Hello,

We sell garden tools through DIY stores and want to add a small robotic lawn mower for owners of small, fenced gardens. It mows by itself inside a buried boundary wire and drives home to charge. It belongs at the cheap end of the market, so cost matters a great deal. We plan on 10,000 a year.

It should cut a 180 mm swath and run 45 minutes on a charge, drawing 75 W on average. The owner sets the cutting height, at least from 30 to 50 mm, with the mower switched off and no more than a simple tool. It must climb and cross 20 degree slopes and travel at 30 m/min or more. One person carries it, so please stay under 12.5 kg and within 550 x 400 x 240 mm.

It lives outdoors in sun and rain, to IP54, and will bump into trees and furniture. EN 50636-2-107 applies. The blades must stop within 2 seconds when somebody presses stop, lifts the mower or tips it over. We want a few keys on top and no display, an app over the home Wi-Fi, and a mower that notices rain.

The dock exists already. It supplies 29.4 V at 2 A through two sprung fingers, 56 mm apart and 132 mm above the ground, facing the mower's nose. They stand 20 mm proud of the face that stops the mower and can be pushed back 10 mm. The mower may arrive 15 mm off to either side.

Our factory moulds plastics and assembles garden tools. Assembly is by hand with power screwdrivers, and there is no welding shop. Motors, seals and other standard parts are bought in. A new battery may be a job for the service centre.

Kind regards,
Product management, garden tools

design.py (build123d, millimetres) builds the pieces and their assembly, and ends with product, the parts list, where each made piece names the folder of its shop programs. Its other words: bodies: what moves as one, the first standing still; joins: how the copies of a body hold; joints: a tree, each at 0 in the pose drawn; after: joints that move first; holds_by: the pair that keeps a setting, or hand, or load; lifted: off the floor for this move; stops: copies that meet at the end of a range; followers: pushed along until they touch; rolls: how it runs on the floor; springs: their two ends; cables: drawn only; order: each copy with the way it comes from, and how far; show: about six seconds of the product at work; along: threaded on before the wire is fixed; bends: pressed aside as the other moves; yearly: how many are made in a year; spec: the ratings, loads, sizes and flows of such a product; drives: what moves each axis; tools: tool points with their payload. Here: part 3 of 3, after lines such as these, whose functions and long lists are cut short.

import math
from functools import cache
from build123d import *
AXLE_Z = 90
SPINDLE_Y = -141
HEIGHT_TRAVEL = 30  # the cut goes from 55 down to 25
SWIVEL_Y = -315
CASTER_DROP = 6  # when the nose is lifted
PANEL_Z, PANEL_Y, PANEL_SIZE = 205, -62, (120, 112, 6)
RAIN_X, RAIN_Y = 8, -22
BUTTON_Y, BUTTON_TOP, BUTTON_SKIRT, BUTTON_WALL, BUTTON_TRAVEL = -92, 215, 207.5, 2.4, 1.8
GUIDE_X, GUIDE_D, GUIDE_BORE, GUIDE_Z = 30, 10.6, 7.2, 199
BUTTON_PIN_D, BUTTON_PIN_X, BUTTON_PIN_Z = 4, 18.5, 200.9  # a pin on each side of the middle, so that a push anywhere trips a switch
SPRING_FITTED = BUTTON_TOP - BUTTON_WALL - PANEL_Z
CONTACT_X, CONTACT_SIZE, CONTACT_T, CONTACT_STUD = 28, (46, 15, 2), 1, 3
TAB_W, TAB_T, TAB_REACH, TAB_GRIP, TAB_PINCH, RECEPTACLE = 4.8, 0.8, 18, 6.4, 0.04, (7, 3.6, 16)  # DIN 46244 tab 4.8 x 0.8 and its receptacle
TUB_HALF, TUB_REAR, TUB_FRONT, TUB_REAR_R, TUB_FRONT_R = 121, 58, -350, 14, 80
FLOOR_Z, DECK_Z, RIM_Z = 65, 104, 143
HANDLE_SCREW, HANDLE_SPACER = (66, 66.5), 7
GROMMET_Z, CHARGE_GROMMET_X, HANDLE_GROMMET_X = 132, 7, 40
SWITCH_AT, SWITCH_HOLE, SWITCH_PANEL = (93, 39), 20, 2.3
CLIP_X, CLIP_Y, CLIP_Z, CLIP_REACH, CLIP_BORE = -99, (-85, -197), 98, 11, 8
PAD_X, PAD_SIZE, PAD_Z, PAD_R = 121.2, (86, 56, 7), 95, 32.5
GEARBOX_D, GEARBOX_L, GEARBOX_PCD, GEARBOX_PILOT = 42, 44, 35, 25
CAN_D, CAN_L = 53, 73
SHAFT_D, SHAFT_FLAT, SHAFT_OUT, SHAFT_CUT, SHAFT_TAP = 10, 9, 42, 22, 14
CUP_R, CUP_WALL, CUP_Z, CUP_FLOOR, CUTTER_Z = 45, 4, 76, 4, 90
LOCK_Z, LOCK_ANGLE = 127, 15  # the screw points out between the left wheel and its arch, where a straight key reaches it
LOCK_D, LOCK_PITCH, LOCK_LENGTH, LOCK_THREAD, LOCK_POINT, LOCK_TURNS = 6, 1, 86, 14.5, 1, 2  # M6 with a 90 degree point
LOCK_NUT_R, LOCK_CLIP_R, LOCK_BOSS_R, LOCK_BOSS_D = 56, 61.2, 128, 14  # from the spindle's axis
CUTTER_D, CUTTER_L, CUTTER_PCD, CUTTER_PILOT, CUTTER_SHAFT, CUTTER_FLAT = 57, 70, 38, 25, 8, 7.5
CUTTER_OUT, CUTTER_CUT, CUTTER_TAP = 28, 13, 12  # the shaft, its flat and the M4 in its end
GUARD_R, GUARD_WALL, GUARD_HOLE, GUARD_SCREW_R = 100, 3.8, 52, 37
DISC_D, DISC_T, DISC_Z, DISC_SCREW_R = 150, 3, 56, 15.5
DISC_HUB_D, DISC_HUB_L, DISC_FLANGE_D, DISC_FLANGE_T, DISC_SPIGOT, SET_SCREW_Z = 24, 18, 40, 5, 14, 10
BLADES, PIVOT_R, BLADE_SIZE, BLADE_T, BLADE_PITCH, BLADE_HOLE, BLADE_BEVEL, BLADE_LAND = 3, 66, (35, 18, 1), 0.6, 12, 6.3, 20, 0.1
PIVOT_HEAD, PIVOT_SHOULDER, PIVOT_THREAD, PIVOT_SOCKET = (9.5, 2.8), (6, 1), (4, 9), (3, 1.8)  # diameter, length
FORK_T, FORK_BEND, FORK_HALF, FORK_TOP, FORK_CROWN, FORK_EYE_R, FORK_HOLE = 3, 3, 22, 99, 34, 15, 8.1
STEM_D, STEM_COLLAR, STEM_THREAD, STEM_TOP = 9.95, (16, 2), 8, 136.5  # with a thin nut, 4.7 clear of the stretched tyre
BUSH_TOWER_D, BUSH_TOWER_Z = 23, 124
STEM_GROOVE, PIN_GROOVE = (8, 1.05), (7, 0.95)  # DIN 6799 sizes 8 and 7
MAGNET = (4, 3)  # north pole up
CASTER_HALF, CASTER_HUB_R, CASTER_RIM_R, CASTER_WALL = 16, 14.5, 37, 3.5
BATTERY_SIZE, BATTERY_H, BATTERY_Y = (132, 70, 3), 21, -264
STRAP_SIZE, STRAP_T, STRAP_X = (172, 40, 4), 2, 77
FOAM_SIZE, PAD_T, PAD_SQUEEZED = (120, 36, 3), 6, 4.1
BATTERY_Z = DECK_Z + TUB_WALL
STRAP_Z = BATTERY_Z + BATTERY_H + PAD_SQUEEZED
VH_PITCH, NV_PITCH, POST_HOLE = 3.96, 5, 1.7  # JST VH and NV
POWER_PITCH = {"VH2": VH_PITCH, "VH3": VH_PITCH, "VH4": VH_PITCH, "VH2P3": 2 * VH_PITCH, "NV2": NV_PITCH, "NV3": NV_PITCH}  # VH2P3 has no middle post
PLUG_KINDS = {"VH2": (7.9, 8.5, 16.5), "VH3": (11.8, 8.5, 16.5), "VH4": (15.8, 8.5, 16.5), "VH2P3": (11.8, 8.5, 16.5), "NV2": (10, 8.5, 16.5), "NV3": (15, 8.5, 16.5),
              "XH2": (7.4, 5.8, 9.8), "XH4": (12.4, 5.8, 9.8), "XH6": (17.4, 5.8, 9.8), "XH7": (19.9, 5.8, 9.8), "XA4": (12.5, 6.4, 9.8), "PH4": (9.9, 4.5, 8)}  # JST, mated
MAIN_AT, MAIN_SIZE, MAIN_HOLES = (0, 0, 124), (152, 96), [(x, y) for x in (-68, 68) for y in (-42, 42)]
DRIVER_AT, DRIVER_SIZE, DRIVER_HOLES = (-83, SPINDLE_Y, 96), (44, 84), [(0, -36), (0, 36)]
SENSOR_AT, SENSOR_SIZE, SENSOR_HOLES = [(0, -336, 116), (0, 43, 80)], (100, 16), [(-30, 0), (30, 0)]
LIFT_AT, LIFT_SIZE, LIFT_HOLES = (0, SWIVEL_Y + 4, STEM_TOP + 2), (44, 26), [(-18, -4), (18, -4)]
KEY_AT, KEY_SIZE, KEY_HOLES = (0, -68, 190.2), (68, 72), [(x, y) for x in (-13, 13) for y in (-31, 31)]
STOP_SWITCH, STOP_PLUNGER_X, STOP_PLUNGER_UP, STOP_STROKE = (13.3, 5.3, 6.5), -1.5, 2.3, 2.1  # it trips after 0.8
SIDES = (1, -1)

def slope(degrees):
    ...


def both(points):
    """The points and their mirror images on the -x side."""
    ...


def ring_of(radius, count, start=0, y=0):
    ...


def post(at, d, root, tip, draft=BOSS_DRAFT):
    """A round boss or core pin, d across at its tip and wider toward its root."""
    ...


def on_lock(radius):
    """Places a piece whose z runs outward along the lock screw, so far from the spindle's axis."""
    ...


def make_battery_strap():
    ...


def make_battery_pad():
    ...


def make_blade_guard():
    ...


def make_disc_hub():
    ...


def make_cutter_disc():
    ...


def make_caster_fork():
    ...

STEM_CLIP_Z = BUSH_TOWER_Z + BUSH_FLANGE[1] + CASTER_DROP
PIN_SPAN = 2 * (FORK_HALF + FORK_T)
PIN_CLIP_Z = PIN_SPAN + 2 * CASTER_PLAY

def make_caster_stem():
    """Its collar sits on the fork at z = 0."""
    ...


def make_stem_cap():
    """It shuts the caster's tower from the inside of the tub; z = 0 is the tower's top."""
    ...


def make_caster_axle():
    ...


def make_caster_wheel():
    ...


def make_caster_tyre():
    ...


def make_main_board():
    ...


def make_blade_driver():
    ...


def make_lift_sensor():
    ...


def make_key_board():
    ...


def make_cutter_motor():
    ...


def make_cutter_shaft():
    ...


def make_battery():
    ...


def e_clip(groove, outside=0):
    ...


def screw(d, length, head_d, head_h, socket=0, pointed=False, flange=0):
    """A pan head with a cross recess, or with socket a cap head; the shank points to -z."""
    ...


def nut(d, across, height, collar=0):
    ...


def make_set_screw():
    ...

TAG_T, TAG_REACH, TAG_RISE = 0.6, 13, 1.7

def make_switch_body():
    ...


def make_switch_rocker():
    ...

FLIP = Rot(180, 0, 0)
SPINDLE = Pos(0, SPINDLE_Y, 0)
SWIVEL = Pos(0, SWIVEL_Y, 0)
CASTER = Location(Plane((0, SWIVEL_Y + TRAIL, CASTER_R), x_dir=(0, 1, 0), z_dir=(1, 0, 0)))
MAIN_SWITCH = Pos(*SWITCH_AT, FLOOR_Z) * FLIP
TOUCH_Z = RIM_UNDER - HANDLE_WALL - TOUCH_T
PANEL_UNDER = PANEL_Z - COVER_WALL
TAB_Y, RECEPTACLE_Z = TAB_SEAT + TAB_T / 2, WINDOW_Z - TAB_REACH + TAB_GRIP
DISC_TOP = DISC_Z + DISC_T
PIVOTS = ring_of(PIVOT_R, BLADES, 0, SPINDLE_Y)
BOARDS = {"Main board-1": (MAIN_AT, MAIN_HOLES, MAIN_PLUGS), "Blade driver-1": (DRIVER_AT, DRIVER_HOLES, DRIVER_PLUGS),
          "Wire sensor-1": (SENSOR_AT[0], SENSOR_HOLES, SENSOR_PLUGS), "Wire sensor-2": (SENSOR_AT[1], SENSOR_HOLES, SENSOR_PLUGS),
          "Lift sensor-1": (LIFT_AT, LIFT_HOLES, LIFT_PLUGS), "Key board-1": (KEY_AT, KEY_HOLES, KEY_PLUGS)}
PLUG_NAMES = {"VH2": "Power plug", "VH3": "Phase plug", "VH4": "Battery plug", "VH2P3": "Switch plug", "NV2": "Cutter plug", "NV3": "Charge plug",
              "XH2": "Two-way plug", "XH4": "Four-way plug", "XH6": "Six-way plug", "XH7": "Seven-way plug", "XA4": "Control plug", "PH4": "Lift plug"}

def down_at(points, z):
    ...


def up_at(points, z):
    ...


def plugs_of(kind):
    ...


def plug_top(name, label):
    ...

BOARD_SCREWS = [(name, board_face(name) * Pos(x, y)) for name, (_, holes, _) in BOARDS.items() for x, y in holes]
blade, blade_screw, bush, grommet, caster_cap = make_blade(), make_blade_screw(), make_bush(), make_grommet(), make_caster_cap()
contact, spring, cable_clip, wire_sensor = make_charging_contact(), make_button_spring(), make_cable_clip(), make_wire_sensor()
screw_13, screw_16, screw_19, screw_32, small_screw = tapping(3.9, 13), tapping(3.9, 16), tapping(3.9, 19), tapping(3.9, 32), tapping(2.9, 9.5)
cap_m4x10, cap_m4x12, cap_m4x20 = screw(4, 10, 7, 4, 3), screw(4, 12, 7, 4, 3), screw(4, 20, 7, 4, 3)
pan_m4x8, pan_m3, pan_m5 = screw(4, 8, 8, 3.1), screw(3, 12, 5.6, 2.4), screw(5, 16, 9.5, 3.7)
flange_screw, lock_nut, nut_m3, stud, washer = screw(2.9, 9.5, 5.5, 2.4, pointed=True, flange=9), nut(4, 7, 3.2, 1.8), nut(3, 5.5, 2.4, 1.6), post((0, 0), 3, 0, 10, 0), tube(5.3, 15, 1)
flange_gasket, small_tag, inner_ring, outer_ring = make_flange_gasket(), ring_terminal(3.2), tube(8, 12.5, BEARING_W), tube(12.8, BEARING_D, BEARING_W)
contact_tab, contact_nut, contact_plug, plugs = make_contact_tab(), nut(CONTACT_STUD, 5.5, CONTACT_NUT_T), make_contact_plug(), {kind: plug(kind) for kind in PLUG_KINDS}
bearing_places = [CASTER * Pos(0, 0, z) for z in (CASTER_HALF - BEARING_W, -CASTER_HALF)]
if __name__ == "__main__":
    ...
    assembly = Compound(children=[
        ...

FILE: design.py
        SPINDLE * Pos(0, 0, CUTTER_Z) * make_cutter_motor(),  # Cutter motor-1
        SPINDLE * Pos(0, 0, CUTTER_Z) * make_cutter_shaft(),  # Cutter shaft-1
        *[place * cap_m4x10 for place in up_at(ring_of(CUTTER_PCD / 2, 4, 45, SPINDLE_Y), CUTTER_Z - CUP_FLOOR)],  # Motor screw
        SPINDLE * make_blade_guard(),  # Blade guard-1
        *[place * screw_13 for place in up_at(ring_of(GUARD_SCREW_R, 4, 0, SPINDLE_Y), CUP_Z - GUARD_WALL)],  # Guard screw
        SPINDLE * Pos(0, 0, DISC_TOP) * make_disc_hub(),  # Disc hub-1
        SPINDLE * Pos(CUTTER_FLAT - CUTTER_SHAFT / 2 + 8, 0, DISC_TOP + SET_SCREW_Z) * Rot(0, 90, 0) * make_set_screw(),  # Set screw-1
        SPINDLE * Pos(0, 0, DISC_Z) * FLIP * screw(4, 16, 8, 3.1),  # End screw-1
        SPINDLE * Pos(0, 0, DISC_Z) * make_cutter_disc(),  # Cutter disc-1
        *[place * pan_m4x8 for place in up_at(ring_of(DISC_SCREW_R, 3, 60, SPINDLE_Y), DISC_Z)],  # Disc screw
        *[SPINDLE * Rot(0, 0, 360 / BLADES * k) * Pos(PIVOT_R + BLADE_PITCH / 2, 0, DISC_Z - PIVOT_SHOULDER[1]) * blade for k in range(BLADES)],  # Blade
        *[place * blade_screw for place in down_at(PIVOTS, DISC_Z)],  # Blade screw
        *[place * lock_nut for place in down_at(PIVOTS, DISC_TOP)],  # Blade nut
        # Caster
        *[SWIVEL * place * bush for place in (Pos(0, 0, BUSH_TOWER_Z), Pos(0, 0, DECK_Z) * FLIP)],  # Bush
        SWIVEL * make_caster_fork(),  # Caster fork-1
        SWIVEL * Pos(0, 0, FORK_TOP) * make_caster_stem(),  # Caster stem-1
        SWIVEL * Pos(0, 0, FORK_TOP - FORK_T) * FLIP * nut(8, 13, 4),  # Stem nut-1
        SWIVEL * Pos(0, 0, STEM_TOP - MAGNET[1]) * post((0, 0), MAGNET[0], 0, MAGNET[1], 0),  # Magnet-1
        SWIVEL * Pos(0, 0, STEM_CLIP_Z) * e_clip(STEM_GROOVE),  # Stem clip-1
        SWIVEL * Pos(0, 0, BUSH_TOWER_Z) * make_stem_cap(),  # Stem cap-1
        CASTER * Pos(0, 0, PIN_CLIP_Z - PIN_SPAN / 2) * e_clip(PIN_GROOVE),  # Axle clip-1
        CASTER * Pos(0, 0, -PIN_SPAN / 2) * make_caster_axle(),  # Caster axle-1
        *[CASTER * turn * Pos(0, 0, CASTER_HALF) * caster_cap for turn in (Location(), FLIP)],  # Caster cap
        *[place * inner_ring for place in bearing_places],  # Bearing inner ring
        *[place * outer_ring for place in bearing_places],  # Bearing outer ring
        CASTER * make_caster_wheel(),  # Caster wheel-1
        CASTER * make_caster_tyre(),  # Caster tyre-1
        # Supply and boards
        Pos(0, BATTERY_Y, BATTERY_Z) * make_battery(),  # Battery-1
        Pos(0, BATTERY_Y, STRAP_Z - PAD_T) * make_battery_pad(),  # Battery pad-1
        Pos(0, BATTERY_Y, STRAP_Z) * make_battery_strap(),  # Battery strap-1
        *[place * screw_13 for place in down_at(both([(STRAP_X, BATTERY_Y)]), STRAP_Z + STRAP_T)],  # Strap screw
        MAIN_SWITCH * make_switch_body(),  # Main switch-1
        MAIN_SWITCH * make_switch_rocker(),  # Main rocker-1
        Pos(*MAIN_AT) * make_main_board(),  # Main board-1
        Pos(*DRIVER_AT) * make_blade_driver(),  # Blade driver-1
        *[Pos(*at) * wire_sensor for at in SENSOR_AT],  # Wire sensor
        Pos(*LIFT_AT) * make_lift_sensor(),  # Lift sensor-1
        Pos(*KEY_AT) * make_key_board(),  # Key board-1
        *[place * small_screw for _, place in BOARD_SCREWS],  # Board screw
        *[place * plugs["VH2"] for _, place in plugs_of("VH2")],  # Power plug
        *[place * plugs["VH3"] for _, place in plugs_of("VH3")],  # Phase plug
        *[place * plugs["VH4"] for _, place in plugs_of("VH4")],  # Battery plug
        *[place * plugs["VH2P3"] for _, place in plugs_of("VH2P3")],  # Switch plug
        *[place * plugs["NV2"] for _, place in plugs_of("NV2")],  # Cutter plug
        *[place * plugs["NV3"] for _, place in plugs_of("NV3")],  # Charge plug
        *[place * plugs["XH2"] for _, place in plugs_of("XH2")],  # Two-way plug
        *[place * plugs["XH4"] for _, place in plugs_of("XH4")],  # Four-way plug
        *[place * plugs["XH6"] for _, place in plugs_of("XH6")],  # Six-way plug
        *[place * plugs["XH7"] for _, place in plugs_of("XH7")],  # Seven-way plug
        *[place * plugs["XA4"] for _, place in plugs_of("XA4")],  # Control plug
        *[place * plugs["PH4"] for _, place in plugs_of("PH4")],  # Lift plug
        *[Pos(CLIP_X, y, CLIP_Z) * cable_clip for y in CLIP_Y],  # Cable clip
        *[Pos(CLIP_X, y, CLIP_Z + 2) * screw_13 for y in CLIP_Y],  # Clip screw
    ])


# ---------------------------------------------------------------- The product

def copies(name, last, first=1):
    return [f"{name}-{k}" for k in range(first, last + 1)]


def made(name, material, finish, **more):
    return {name: {"folder": name.lower().replace(" ", "_"), "material": material, "finish": finish, **more}}


def bought(what, *names, **more):
    return {name: {"bought": what, **more} for name in names}


def thread(d, pitch, start, end, male=False):
    return {"male": male, "d": d, "pitch": pitch, "from": list(start), "to": list(end)}


def put(names, way=None, travel=30, **more):
    step = {"put": [names] if isinstance(names, str) else names, **more}
    return {**step, "from": list(way), "travel": travel} if way else step


def group(name, *steps):
    return {"group": name, "steps": list(steps)}


def lead(d, colour, *corners, moving=0):
    """A cable along straight runs, bent at 3.3 diameters round each corner; its first points, so many as moving, ride on the cutter."""
    points = [Vector(corner) for corner in corners]
    ways = [(b - a).normalized() for a, b in zip(points, points[1:])]
    stations = [(points[0], ways[0])]
    for corner, before, after in zip(points[1:], ways, ways[1:]):
        setback = 3.3 * d * slope(before.get_angle(after) / 2)
        stations += [(corner - before * setback, before), (corner + after * setback, after)]
    stations.append((points[-1], ways[-1]))
    kept = [s for k, s in enumerate(stations) if k == 0 or (s[0] - stations[k - 1][0]).length > 0.5]
    return {"d": d, "finish": f"{colour} plastic", "through": [["cutter" if k < moving else "chassis", list(point), list(way)] for k, (point, way) in enumerate(kept)]}


def pair(*corners, colours=("red", "black"), d=2.2, shift=0, start=VH_PITCH, end=VH_PITCH):
    """Two wires side by side, as far apart as the poles at their start and at their end."""
    gaps = [start] * (len(corners) - 2) + [end] * 2
    return [lead(d, colour, *[(x + shift + side * gap / 2, y, z) for (x, y, z), gap in zip(corners, gaps)]) for side, colour in zip(SIDES[::-1], colours)]


def into(name, label, z):
    """The last two corners of a cable: over a plug at height z, and into it."""
    x, y, top = plug_top(name, label)
    return (x, y, z), (x, y, top)


def out_of(name, label, z):
    return into(name, label, z)[::-1]


def motor_leads(side, label):
    x = side * (PAD_X - GEARBOX_L - CAN_L + 6)
    return pair((x, 1 - CAN_D / 2, AXLE_Z), (x, -41, AXLE_Z), (x, -63, 112), (x, -63, 154), *into(MAIN, label, 154))

def battery_leads():
    """The pack's poles, and beside them its thermistor."""
    way = [(40, BATTERY_Y + BATTERY_SIZE[1] / 2, 121), (40, -218, 121), (76, -196, 146), (76, -110, 158), (37, -76, 160), *into(MAIN, "battery", 160)]
    return pair(*way, shift=VH_PITCH) + pair(*way, colours=("white", "white"), d=1.5, shift=-VH_PITCH)


def charge_wire(side, colour, y, x):
    """It hangs in a drip loop under its receptacle, which leaves the slack to pull that off."""
    start, run, low = (side * CONTACT_X, TAB_Y, RECEPTACLE_Z - RECEPTACLE[2]), side * CHARGE_GROMMET_X, 95
    loop = [(start[0], TAB_Y, low), (run, TUB_FRONT - 10, low), (run, TUB_FRONT - 10, GROMMET_Z)]
    middle = Vector(plug_top(MAIN, "charge"))
    end = middle + Vector(side * NV_PITCH, 0, 0)
    return lead(2, colour, start, *loop, (run, y, GROMMET_Z), (x - 28, y, GROMMET_Z), (x, y + 30, 136), (x, -100, 146), (middle.X + 2 * side, -68 + 2 * side, 150), (end.X, end.Y, 150), tuple(end))


def wall_cable(name, label, z, offset, *front):
    """From a sensor in the nose through both clips on the right wall to the main board."""
    x, clip_z = CLIP_X - CLIP_REACH + offset, CLIP_Z + CLIP_BORE / 2 + 1.1
    return lead(3.5, "white", *out_of(name, "out", front[0][2]), *front, (x, -244, 130), (x, CLIP_Y[1] - 10, clip_z), (x, CLIP_Y[0] + 10, clip_z), (x + 8, -48, z), (x + 14, 12 + 4 * offset, z), *into(MAIN, label, z))


def rain_wire(side):
    start, end = (side * (RAIN_X + TAG_REACH), RAIN_Y, PANEL_UNDER - TAG_RISE), Vector(plug_top(KEY, "rain")) + Vector(side * 1.25, 0, 0)
    return lead(1.5, "white", start, (side * 30, RAIN_Y, start[2]), (side * 30, RAIN_Y, 174), (end.X, end.Y, 174), tuple(end))


def key_lead(z):
    over, socket = into(MAIN, "keys", z)
    return lead(4, "white", *out_of(KEY, "out", z), (85, -58, z), (85, 8, z), (-70, 8, z), (-70, over[1], z), over, socket)


def wheel_steps(k, side):
    out = (side, 0, 0)
    return [put(f"Wheel hub-{k}", out),
            group(f"wheel {k}", put(f"Wheel centre-{k}"), put(f"Tyre-{k}", out, 45)), put(f"@wheel {k}", out, 60),
            put(f"Wheel washer-{k}", out), put(f"Wheel screw-{k}", out), put(f"Hub cap-{k}", out, 15)]


def drive_steps(k, side):
    out, four = (side, 0, 0), (4 * k, 4 * k - 3)
    return [group(f"drive {k}", put(f"Motor flange-{k}"), put(f"Shaft seal-{k}", out, 15), put([f"Gearbox-{k}", f"Drive motor-{k}", f"Drive shaft-{k}"], (-side, 0, 0), 55),
                  put(copies("Gearbox screw", *four), out, 20), put(f"Flange gasket-{k}", (-side, 0, 0), 125)),
            put(f"@drive {k}", out, 130), put(copies("Flange washer", *four), out, 10), put(copies("Flange bolt", *four), out, 25), put(copies("Flange nut", *four), (-side, 0, 0), 12)]


def plugs_on(name):
    return [f"{PLUG_NAMES[kind]}-{k}" for kind in PLUG_KINDS for k, (on, _) in enumerate(plugs_of(kind), 1) if on == name]


def board_steps(name, way, *more):
    screws = [f"Board screw-{k}" for k, (on, _) in enumerate(BOARD_SCREWS, 1) if on == name]
    return [group(name.lower(), put(name), put(plugs_on(name), way, 20), *more), put("@" + name.lower(), way, 90), put(screws, way, 20)]


MAIN, DRIVER, KEY = "Main board-1", "Blade driver-1", "Key board-1"
ABOVE, BELOW, LEFT, RIGHT, FRONT, BEHIND = (0, 0, 1), (0, 0, -1), (1, 0, 0), (-1, 0, 0), (0, -1, 0), (0, 1, 0)
KEY_WAY = (*ring_of(1, 1, LOCK_ANGLE)[0], 0)
BLACK, NYLON, ZINC = "#1c1c1e plastic", "PA6-GF30", "zinc steel"
GEARMOTOR = "planetary gear motor, 42 mm gearbox 76:1 on a 53 mm brushed motor, 24 V, 63 rpm, 4 N m, 2.2 A"
CUTTER_MOTOR = "brushless motor 57 mm with Hall sensors, 24 V 60 W, 3200 rpm, 0.18 N m"
BEARING = "sealed ball bearing 608-2RS, 8 x 22 x 7"
MOTOR_TOP, LOCK_OPEN = CUTTER_Z + CUTTER_L, 360 * LOCK_TURNS

product = {
    "name": "Robotic lawn mower, 180 mm cut",
    "yearly": 10000,
    "pieces": {
        **made("Top cover", "ASA", "#5e6159 plastic"), **made("Left strip", "ASA", BLACK), **made("Right strip", "ASA", BLACK), **made("Bumper", "PP", "#242624 plastic"),
        **made("Key film", "PET", "#55708e plastic", flexible=True), **made("Stop button", "ASA", BLACK), **made("Button spring", "stainless steel 304", "stainless steel"),
        **made("Contact holder", "ASA", BLACK), **made("Charging contact", "brass C260", "nickel"),
        **made("Tub", NYLON, BLACK), **made("Inner cover", NYLON, BLACK), **made("Tub gasket", "silicone", "light grey rubber"), **made("Panel gasket", "silicone", "light grey rubber"),
        **made("Button boot", "rubber EPDM", "black rubber"), **made("Grommet", "rubber EPDM", "black rubber"), **made("Handle", "ASA", BLACK), **made("Touch strip", "stainless steel 304", "stainless steel"),
        **made("Battery strap", "galvanised steel DX51D", ZINC), **made("Battery pad", "foam", "black foam"),
        **made("Motor flange", "aluminium A380", "aluminium"), **made("Flange gasket", "rubber EPDM", "black rubber"),
        **made("Wheel hub", "sintered stainless steel", "steel"), **made("Wheel centre", NYLON, "#2a2c2a plastic"),
        **made("Tyre", "rubber NR", "black rubber"), **made("Hub cap", "TPE", "#2a2c2a plastic"),
        **made("Motor cup", "aluminium A380", "aluminium"), **made("Sleeve", NYLON, "dark grey plastic"), **made("Blade guard", NYLON, BLACK),
        **made("Lock screw", "stainless steel 304", "stainless steel", threads=[thread(LOCK_D, LOCK_PITCH, (0, 0, 0), (0, 0, LOCK_THREAD), True)]),
        **made("Disc hub", "stainless steel 303", "stainless steel", threads=[thread(4, 0.7, (*at, 0), (*at, DISC_FLANGE_T)) for at in ring_of(DISC_SCREW_R, 3, 60)]
               + [thread(5, 0.8, (DISC_HUB_D / 2, 0, SET_SCREW_Z), (CUTTER_SHAFT / 2, 0, SET_SCREW_Z))]),
        **made("Cutter disc", "aluminium 5052-H32", "aluminium"), **made("Blade", "stainless steel 420", "stainless steel"),
        **made("Blade screw", "cold-heading steel C10C", ZINC, threads=[thread(4, 0.7, (0, 0, 0.8), (0, 0, PIVOT_THREAD[1]), True)]),
        **made("Stem cap", "TPE", "black rubber"), **made("Caster fork", "structural steel S355", ZINC), **made("Caster stem", "stainless steel 303", "stainless steel", threads=[thread(8, 1.25, (0, 0, -2), (0, 0, -STEM_THREAD), True)]),
        **made("Caster axle", "stainless steel 304", "stainless steel"), **made("Caster wheel", NYLON, BLACK), **made("Caster tyre", "rubber NR", "black rubber"), **made("Caster cap", "acetal (POM)", BLACK),
        **made("Main board", "FR4", "green"), **made("Blade driver", "FR4", "green"), **made("Wire sensor", "FR4", "green"), **made("Lift sensor", "FR4", "green"), **made("Key board", "FR4", "green"),
        **bought(GEARMOTOR, "Gearbox", material="steel", finish="blackened steel", grams=310, threads=[thread(4, 0.7, (*at, 0), (*at, -9)) for at in ring_of(GEARBOX_PCD / 2, 4, 45)]),
        **bought(GEARMOTOR, "Drive motor", material="steel", finish="black paint", grams=740),
        **bought(GEARMOTOR, "Drive shaft", material="stainless steel", finish="steel", grams=32, threads=[thread(5, 0.8, (0, 0, SHAFT_OUT), (0, 0, SHAFT_OUT - SHAFT_TAP))]),
        **bought(CUTTER_MOTOR, "Cutter motor", material="steel", finish="black paint", grams=820, threads=[thread(4, 0.7, (*at, 0), (*at, 8)) for at in ring_of(CUTTER_PCD / 2, 4, 45)]),
        **bought(CUTTER_MOTOR, "Cutter shaft", material="stainless steel", finish="steel", grams=20, threads=[thread(4, 0.7, (0, 0, -CUTTER_OUT), (0, 0, CUTTER_TAP - CUTTER_OUT))]),
        **bought("lithium-ion battery pack 7S 18650, 25.9 V 2.6 Ah, with protection board and thermistor", "Battery", material="PVC", finish="blue plastic", grams=400),
        **bought("sealed round rocker switch, hole 20, on-off, 10 A 30 V DC, IP65", "Main switch", material="PA6", finish=BLACK, grams=4),
        **bought("sealed round rocker switch, hole 20, on-off, 10 A 30 V DC, IP65", "Main rocker", material="PC", finish="red plastic", grams=2),
        **bought("sealed snap-action switch for boards, changeover, 13.3 long, stroke 2.1, 1 A 24 V", "Stop switch", material="PBT", finish=BLACK, grams=0.5),
        **bought("sealed snap-action switch for boards, changeover, 13.3 long, stroke 2.1, 1 A 24 V", "Stop plunger", material="PBT", finish="red plastic", grams=0.01),
        **{name: {"bought": f"keyed connector JST {kind[:2]}, {kind[2]} poles, socket with plug", "material": "PA6", "finish": "white plastic", "grams": 1.5} for kind, name in PLUG_NAMES.items() if kind != "VH2P3"},
        **bought("keyed connector JST VH, 2 poles in a housing for 3 (B2P3-VH), socket with plug", PLUG_NAMES["VH2P3"], material="PA6", finish="white plastic", grams=1.5),
        **bought("rotary shaft seal 10 x 22 x 7, type AS, nbr", "Shaft seal", material="rubber", finish="black rubber", grams=4.6),
        **bought("rotary shaft seal 8 x 22 x 7, type AS, fkm", "Cutter seal", material="rubber", finish="black rubber", grams=5.1),
        **bought("flanged sintered bush 10 x 16 x 10, flange 22 x 3", "Bush", material="sintered bronze", finish="bronze", grams=12),
        **bought("self-adhesive acoustic vent, ePTFE membrane on a PET carrier ring, 15 across, IP67", "Vent", material="PET", finish="white plastic", grams=0.05),
        **bought("bonded seal washer M4, 4.3 x 9 x 1, stainless with EPDM", "Flange washer", material="stainless steel", finish="stainless steel", grams=0.3),
        **bought("bonded seal washer M3, 3.2 x 7 x 1, stainless with EPDM", "Rain washer", material="stainless steel", finish="stainless steel", grams=0.2),
        **bought("nylon P-clip 8 mm, 10 wide, M4", "Cable clip", material="PA6", finish="white plastic", grams=0.7),
        **bought("ring terminal 1 mm2, M3", "Rain tag", material="copper", finish="tin", grams=0.5), **bought("ring terminal 1 mm2, M4", "Handle tag", material="copper", finish="tin", grams=0.6),
        **bought("flat tab terminal 4.8 x 0.8 with an M3 eye", "Contact tab", material="brass", finish="tin", grams=0.6),
        **bought("insulated push-on receptacle terminal 4.8 x 0.8, locking, 1 mm2", "Contact plug", material="brass", finish="red plastic", grams=0.8),
        **bought("large or penny washer ISO7093 M5, 15 x 1, zinc steel", "Wheel washer", material="steel", finish=ZINC, grams=1.2),
        **bought("flange-head screw for plastics 2.9 x 9.5", "Button screw", material="stainless steel", finish="stainless steel", grams=1, threads=[thread(2.9, -1.3, (0, 0, 0), (0, 0, -9.5), True)]),
        **bought(BEARING, "Bearing inner ring", material="steel", finish="steel", grams=4), **bought(BEARING, "Bearing outer ring", material="steel", finish="steel", grams=8),
        **bought("DIN6799 8", "Stem clip"), **bought("DIN6799 7", "Axle clip"), **bought("DIN6799 5", "Lock clip"), **bought("MAGNET 4x3", "Magnet"), **bought("STUD M3x10", "Contact stud"),
        **bought("ORING 90x3", "Wiper ring"), **bought("ORING 6x2", "Lock ring"),
        **bought("TAPPING 3.9x13", "Panel screw", "Sleeve screw", "Guard screw", "Strap screw", "Clip screw"), **bought("TAPPING 3.9x16", "Lid screw", "Bumper screw"),
        **bought("TAPPING 3.9x19", "Cover screw"), **bought("TAPPING 3.9x32", "Handle screw"), **bought("TAPPING 2.9x9.5", "Board screw", "Holder screw"),
        **bought("ISO4762 M4x10", "Motor screw"), **bought("ISO4762 M4x12", "Gearbox screw"), **bought("ISO4762 M4x20", "Flange bolt"),
        **bought("ISO4026 M5x8", "Set screw"), **bought("ISO7045 M4x16", "End screw"),
        **bought("ISO7045 M4x8", "Disc screw"), **bought("ISO7045 M5x16", "Wheel screw"), **bought("ISO7045 M3x12", "Rain electrode", finish="stainless steel"),
        **bought("ISO10511 M4", "Flange nut", "Blade nut"), **bought("ISO10511 M3", "Rain nut"), **bought("ISO4032 M3", "Contact nut"), **bought("ISO7040 M6", "Lock nut"), **bought("ISO4035 M8", "Stem nut"),
    },
    "bodies": {
        "chassis": ["Tub-1"],
        **{f"{name} wheel": [f"{piece}-{k}" for piece in ("Drive shaft", "Wheel hub", "Wheel centre", "Tyre", "Wheel washer", "Wheel screw", "Hub cap")] for k, name in ((1, "left"), (2, "right"))},
        "lock": ["Lock screw-1", "Lock clip-1"],
        "cutter": ["Motor cup-1", "Cutter seal-1", "Cutter motor-1", "Blade guard-1", *copies("Motor screw", 4), *copies("Guard screw", 4)],
        "disc": ["Cutter shaft-1", "Disc hub-1", "Set screw-1", "End screw-1", "Cutter disc-1", *copies("Disc screw", 3), *copies("Blade screw", BLADES), *copies("Blade nut", BLADES)],
        **{f"blade {k}": [f"Blade-{k}"] for k in range(1, BLADES + 1)},
        "fork": ["Caster stem-1", "Caster fork-1", "Stem nut-1", "Magnet-1", "Caster axle-1", "Stem clip-1", "Axle clip-1", *copies("Caster cap", 2), *copies("Bearing inner ring", 2)],
        "caster": ["Caster wheel-1", "Caster tyre-1", *copies("Bearing outer ring", 2)],
        "button": ["Stop button-1", *copies("Button screw", 2)],
        **{f"plunger {k}": [f"Stop plunger-{k}"] for k in (1, 2)},
        "rocker": ["Main rocker-1"],
    },
    # The wheel, disc, gearbox, motor, end and set screws and the stem's nut have a locking patch on their threads, which is not drawn
    "joins": [
        ["Left strip-1", "Top cover-1", "glue"], ["Right strip-1", "Top cover-1", "glue"], ["Key film-1", "Top cover-1", "glue"], ["Battery pad-1", "Battery strap-1", "glue"],
        ["Button boot-1", "Top cover-1", "glue"], ["Vent-1", "Tub-1", "glue"], ["Magnet-1", "Caster stem-1", "glue"], ["Main switch-1", "Tub-1", "snap"], *[[name, "Tub-1", "snap"] for name in copies("Grommet", 3)],
        # A film of flange sealant shuts the screw holes in these faces; the screws, not the film, carry the motors
        *[[f"Gearbox-{k}", f"Motor flange-{k}", "glue"] for k in (1, 2)], ["Cutter motor-1", "Motor cup-1", "glue"],
        # Tyres and soft caps are stretched on or squeezed in, and the studs are clinched
        *[[f"{a}-{k}", f"{b}-{k}", "press"] for a, b in (("Tyre", "Wheel centre"), ("Hub cap", "Wheel centre"), ("Contact stud", "Charging contact")) for k in (1, 2)],
        ["Caster tyre-1", "Caster wheel-1", "press"], ["Stem cap-1", "Tub-1", "press"],
        *[[f"Shaft seal-{k}", f"Motor flange-{k}", "press"] for k in (1, 2)], ["Cutter seal-1", "Motor cup-1", "press"], *[[name, "Tub-1", "press"] for name in copies("Bush", 2)],
        *[[f"Contact plug-{k}", f"Contact tab-{k}", "press"] for k in (1, 2)],  # a sprung grip that pulls off by hand
        *[[name, "Caster wheel-1", "press"] for name in copies("Bearing outer ring", 2)],
        ["Stem clip-1", "Caster stem-1", "snap"], ["Axle clip-1", "Caster axle-1", "snap"], ["Lock clip-1", "Lock screw-1", "snap"], *[[name, "Key board-1", "solder"] for name in copies("Stop switch", 2)],
        # Only a connector's socket is soldered; its plug pulls out, but is drawn as one with it
        *[[connector, name, "solder"] for name in BOARDS for connector in plugs_on(name)],
    ],
    "joints": [
        *[{"name": f"{name} wheel", "type": "hinge", "on": "chassis", "moves": f"{name} wheel", "at": [side * PAD_X, 0, AXLE_Z], "axis": [1, 0, 0]} for side, name in ((1, "left"), (-1, "right"))],
        # Two turns draw the point out of the cup's groove; then the screw's clip meets the sleeve
        {"name": "lock", "type": "screw", "on": "chassis", "moves": "lock", "at": list(on_lock(LOCK_NUT_R).position), "axis": list(KEY_WAY), "pitch": LOCK_PITCH, "range": [0, LOCK_OPEN]},
        {"name": "height", "type": "slide", "on": "chassis", "moves": "cutter", "at": [0, SPINDLE_Y, LOCK_Z], "axis": [0, 0, 1], "range": [-HEIGHT_TRAVEL, 0], "after": {"lock": LOCK_OPEN}, "holds_by": ["Lock screw-1", "Motor cup-1"]},
        {"name": "spindle", "type": "hinge", "on": "cutter", "moves": "disc", "at": [0, SPINDLE_Y, CUP_Z], "axis": [0, 0, 1]},
        *[{"name": f"blade {k}", "type": "hinge", "on": "disc", "moves": f"blade {k}", "at": [x, y, DISC_Z - PIVOT_SHOULDER[1] / 2], "axis": [0, 0, 1], "holds_by": "load"} for k, (x, y) in enumerate(PIVOTS, 1)],
        {"name": "swivel", "type": "turn-slide", "on": "chassis", "moves": "fork", "at": [0, SWIVEL_Y, DECK_Z + 10], "axis": [0, 0, 1], "range": {"slide": [-CASTER_DROP, 0]}, "holds_by": "load", "lifted": True},
        {"name": "caster", "type": "hinge", "on": "fork", "moves": "caster", "at": list(CASTER.position), "axis": [1, 0, 0]},
        {"name": "stop", "type": "slide", "on": "chassis", "moves": "button", "at": [0, BUTTON_Y, PANEL_Z], "axis": [0, 0, -1], "range": [0, BUTTON_TRAVEL]},
        *[{"name": f"stop switch {k}", "type": "slide", "on": "chassis", "moves": f"plunger {k}", "at": [x, y, BUTTON_PIN_Z - 2], "axis": [0, 0, -1], "range": [0, STOP_STROKE]}
          for k, (x, y) in enumerate(both([(BUTTON_PIN_X, BUTTON_Y)]), 1)],
        {"name": "main switch", "type": "hinge", "on": "chassis", "moves": "rocker", "at": list(MAIN_SWITCH.position), "axis": [-1, 0, 0], "range": [0, 20], "holds_by": ["Main switch-1", "Main rocker-1"]},
    ],
    "stops": [
        {"joint": "height", "at": 0, "between": ["Blade guard-1", "Tub-1"]}, {"joint": "height", "at": -HEIGHT_TRAVEL, "between": ["Motor cup-1", "Sleeve-1"]},
        {"joint": "lock", "at": 0, "between": ["Lock screw-1", "Motor cup-1"]}, {"joint": "lock", "at": LOCK_OPEN, "between": ["Lock clip-1", "Sleeve-1"]},
        {"joint": "swivel.slide", "at": 0, "between": ["Caster stem-1", "Bush-2"]}, {"joint": "swivel.slide", "at": -CASTER_DROP, "between": ["Stem clip-1", "Bush-1"]},
        {"joint": "stop", "at": 0, "between": ["Button screw-1", "Top cover-1"]}, {"joint": "stop", "at": BUTTON_TRAVEL, "between": ["Stop button-1", "Top cover-1"]},
    ],
    "followers": [{"joint": f"stop switch {k}", "between": [f"Stop plunger-{k}", "Stop button-1"], "toward": -1} for k in (1, 2)],
    "bends": [["Button boot-1", "Stop button-1"]],
    "springs": [{"copy": f"Button spring-{k}", "from": ["chassis", [x, y, PANEL_Z]], "to": ["button", [x, y, PANEL_Z + SPRING_FITTED]]} for k, (x, y) in enumerate(both([(GUIDE_X, BUTTON_Y)]), 1)],
    "drives": [
        *[{"joint": f"{name} wheel", "by": [f"Gearbox-{k}", f"Drive shaft-{k}"], "rated": 4, "peak": 6, "speed": 378} for k, name in ((1, "left"), (2, "right"))],
        {"joint": "spindle", "by": ["Cutter motor-1", "Cutter shaft-1"], "rated": 0.18, "peak": 0.24, "speed": 19200},
    ],
    "tools": [{"on": "Cutter disc-1", "at": [0, SPINDLE_Y, DISC_Z - PIVOT_SHOULDER[1]], "payload_kg": 0}],
    "rolls": {"along": [0, -1, 0], "wheels": [["left wheel", "Tyre-1"], ["right wheel", "Tyre-2"], ["caster", "Caster tyre-1"]]},
    # Rails
    #   BAT     25.9 V from the pack, fuse 10 A, through the main switch
    #   CHARGE  29.4 V 2 A from the nose contacts through a fuse, a shunt, a switch and a diode; the controller charges only from 0 to 45 C, and ends at 0.15 A
    #   VMOT    BAT behind the relay, which closes 0.2 s after 47 ohm began to fill the capacitors; 3 A usual, 7.5 A at rated torque and 11 A for a moment
    #   5 V     step-down converter on the main board, from BAT or, through 4.7 ohm, from CHARGE, 0.6 A: relay, buzzer, Hall sensors
    #   3.3 V   regulator on the main board, 0.35 A: controller, stop latch, Wi-Fi, gyroscope, wire sensors, keys
    # Loads and sensors
    #   wheel motors, 3.5 A peak     H-bridges on the main board, plugs "left" and "right", 2 x 0.75 mm2; braked by shorting
    #                                each bridge reports its current: a rise is a collision or a stall, and the mower backs off
    #   cutter motor, 4.1 A peak     blade driver, plugs "phases" (3 x 0.75 mm2) and "halls"; the driver hangs on "cutter" and "control"
    #   wire coils                   amplifiers on their own boards, plugs "front" and "rear"
    #   pack's thermistor            plug "battery";  lift sensor: plug "lift";  touch strip: plug "handle";  tilt switch: on the main board
    #   keys and stop button         plug "keys", which also carries the rain electrodes from the key board's plug "rain"
    # Stopping
    #   Stop button, lift sensor and tilt switch clear a latch that only the confirm key sets again. Without the controller it brakes the cutter
    #   and both wheels at once, and 1.5 s later the relay cuts all three drives. The controller reads VMOT, and won't start on a welded relay
    "cables": [
        *battery_leads(),
        *pair((*SWITCH_AT, FLOOR_Z + 22), (*SWITCH_AT, 156), *into(MAIN, "switch", 156), colours=("red", "red"), end=POWER_PITCH["VH2P3"]),
        charge_wire(1, "black", -338, 96), charge_wire(-1, "red", -330, 92),
        *motor_leads(1, "left"), *motor_leads(-1, "right"),
        *pair(*out_of(MAIN, "cutter", 156), *into(DRIVER, "power", 150), start=NV_PITCH, end=NV_PITCH),
        lead(3.5, "white", *out_of(MAIN, "control", 162), (-90, -20, 162), *into(DRIVER, "control", 140)),
        lead(5, "black", (-14, SPINDLE_Y - 4, MOTOR_TOP), (-14, SPINDLE_Y - 4, 180), *into(DRIVER, "phases", 180), moving=3),
        lead(3, "white", (-14, SPINDLE_Y - 14, MOTOR_TOP), (-14, SPINDLE_Y - 14, 179), *into(DRIVER, "halls", 179), moving=3),
        wall_cable("Wire sensor-1", "front", 148, -1.9, (-60, -330, 141), (-104, -290, 136)),
        wall_cable("Lift sensor-1", "lift", 154, 1.9, (-30, -292, 162.5), (-96, -280, 142)),
        lead(3.5, "white", *out_of("Wire sensor-2", "out", 102), (-17, 31, 118), (82, 24, 120), (82, 24, 148), *into(MAIN, "rear", 148)),
        key_lead(167), rain_wire(1), rain_wire(-1),
        lead(2, "black", (HANDLE_SCREW[0] - TAG_REACH, HANDLE_SCREW[1], TOUCH_Z - TAG_RISE), (HANDLE_GROMMET_X, HANDLE_SCREW[1], GROMMET_Z), (HANDLE_GROMMET_X, 45, GROMMET_Z), (HANDLE_GROMMET_X - 3, 45, 146), *into(MAIN, "handle", 146)),
    ],
    "order": [
        put("Tub-1"), put("Vent-1", ABOVE, 90), put("Bush-1", ABOVE, 15), put("Bush-2", BELOW, 15), put(copies("Grommet", 2), BEHIND, 10), put("Grommet-3", FRONT, 10),
        *drive_steps(1, 1), *drive_steps(2, -1), put(["Main switch-1", "Main rocker-1"], BELOW),
        group("caster wheel", put("Caster wheel-1"), put("Caster tyre-1", LEFT, 40), put(["Bearing inner ring-1", "Bearing outer ring-1"], LEFT, 12),
              put(["Bearing inner ring-2", "Bearing outer ring-2"], RIGHT, 12), put("Caster cap-1", LEFT, 10), put("Caster cap-2", RIGHT, 10)),
        group("caster", put("Caster fork-1"), put("Caster stem-1", ABOVE, 15), put("Stem nut-1", BELOW, 15), put("Magnet-1", ABOVE, 10),
              put("@caster wheel", BELOW, 70), put("Caster axle-1", RIGHT, 60), put("Axle clip-1", FRONT, 12)),
        put("@caster", BELOW, 50), put("Stem clip-1", RIGHT, 6), put("Stem cap-1", ABOVE, 25),
        put("Wiper ring-1", ABOVE), group("sleeve", put("Sleeve-1"), put("Lock nut-1", ABOVE, 25)), put("@sleeve", ABOVE, 60), put(copies("Sleeve screw", 4), ABOVE),
        group("cutter", put("Motor cup-1"), put("Cutter seal-1", BELOW, 15), put(["Cutter motor-1", "Cutter shaft-1"], ABOVE, 120), put(copies("Motor screw", 4), BELOW, 30),
              put("Disc hub-1", BELOW), put("End screw-1", BELOW, 20), put("Set screw-1", LEFT, 50)), put("@cutter", ABOVE, 130),
        put("Lock ring-1", KEY_WAY, 10), put("Lock screw-1", KEY_WAY, 95), put("Lock clip-1", ABOVE, 25),
        put(copies("Cable clip", 2), ABOVE, 45), put(copies("Clip screw", 2), ABOVE),
        put("Battery-1", ABOVE, 45), group("strap", put("Battery strap-1"), put("Battery pad-1", BELOW, 10)), put("@strap", ABOVE), put(copies("Strap screw", 2), ABOVE),
        *[step for name in ("Wire sensor-1", "Wire sensor-2", "Lift sensor-1", DRIVER, MAIN) for step in board_steps(name, ABOVE)],
        group("lid", put("Inner cover-1"), put("Panel gasket-1", ABOVE)),
        group("contacts", put("Contact holder-1"), *[group(f"contact {k}", put(f"Charging contact-{k}"), put(f"Contact stud-{k}", FRONT, 15)) for k in (1, 2)],
              put("@contact 1", FRONT, 20), put("@contact 2", FRONT, 20), put(copies("Contact nut", 4, 3), BEHIND, 12), put(copies("Contact tab", 2), BEHIND, 12), put(copies("Contact nut", 2), BEHIND, 12)),
        group("top", put("Top cover-1"), put(["Left strip-1", "Right strip-1"], ABOVE, 15), put("Key film-1", ABOVE, 15),
              put(copies("Rain washer", 2), ABOVE, 10), put(copies("Rain electrode", 2), ABOVE, 18), put(copies("Rain tag", 2), BELOW, 12), put(copies("Rain nut", 2), BELOW, 12),
              put(copies("Button spring", 2), ABOVE, 15), put("Button boot-1", ABOVE, 15), put("Stop button-1", ABOVE, 40), put(copies("Button screw", 2), BELOW, 15),
              *board_steps(KEY, BELOW, *[put([f"Stop switch-{k}", f"Stop plunger-{k}"], ABOVE, 10) for k in (1, 2)]),
              put("@contacts", BEHIND, 25), put(copies("Holder screw", 2), BELOW, 15), put("@lid", BELOW, 110), put(copies("Panel screw", 4), BELOW, 20)),
        put("Tub gasket-1", ABOVE), put("@top", ABOVE, 120), put(copies("Lid screw", 8), BELOW), put(copies("Cover screw", 4), BELOW),
        put(copies("Contact plug", 2), BELOW, 15),
        put("Handle-1", BEHIND, 40), put("Touch strip-1", BELOW, 35), put("Handle tag-1", BELOW, 35), put(copies("Handle screw", 2), BELOW, 35),
        put("Bumper-1", BELOW, 90), put(copies("Bumper screw", 6), BELOW, 50),
        *wheel_steps(1, 1), *wheel_steps(2, -1),
        put("Blade guard-1", BELOW, 40), put(copies("Guard screw", 4), BELOW, 20),
        group("disc", put("Cutter disc-1"), put(copies("Blade", BLADES), BELOW, 10), put(copies("Blade screw", BLADES), BELOW, 15), put(copies("Blade nut", BLADES), ABOVE, 12)),
        put("@disc", BELOW), put(copies("Disc screw", 3), BELOW, 15),
    ],
    "show": [
        {"move": {"lock": LOCK_OPEN}, "seconds": 0.4}, {"move": {"height": -HEIGHT_TRAVEL}, "seconds": 0.8}, {"move": {"lock": 0}, "seconds": 0.4},
        {"move": {"stop": BUTTON_TRAVEL}, "seconds": 0.25}, {"move": {"stop": 0}, "seconds": 0.25},
        {"move": {"spindle": -720}, "seconds": 0.8},
        {"move": {"roll": 700, "spindle": -3600}, "seconds": 2.4, "steady": True},
        {"move": {"roll": 450, "swivel.turn": 180, "spindle": -5040}, "seconds": 1.2},
    ],
    "spec": {"size": [480, 360, 215], "grams": 11000, "volts": 25.9, "watts": 75, "ip": 54, "run_hours": 0.75},
}
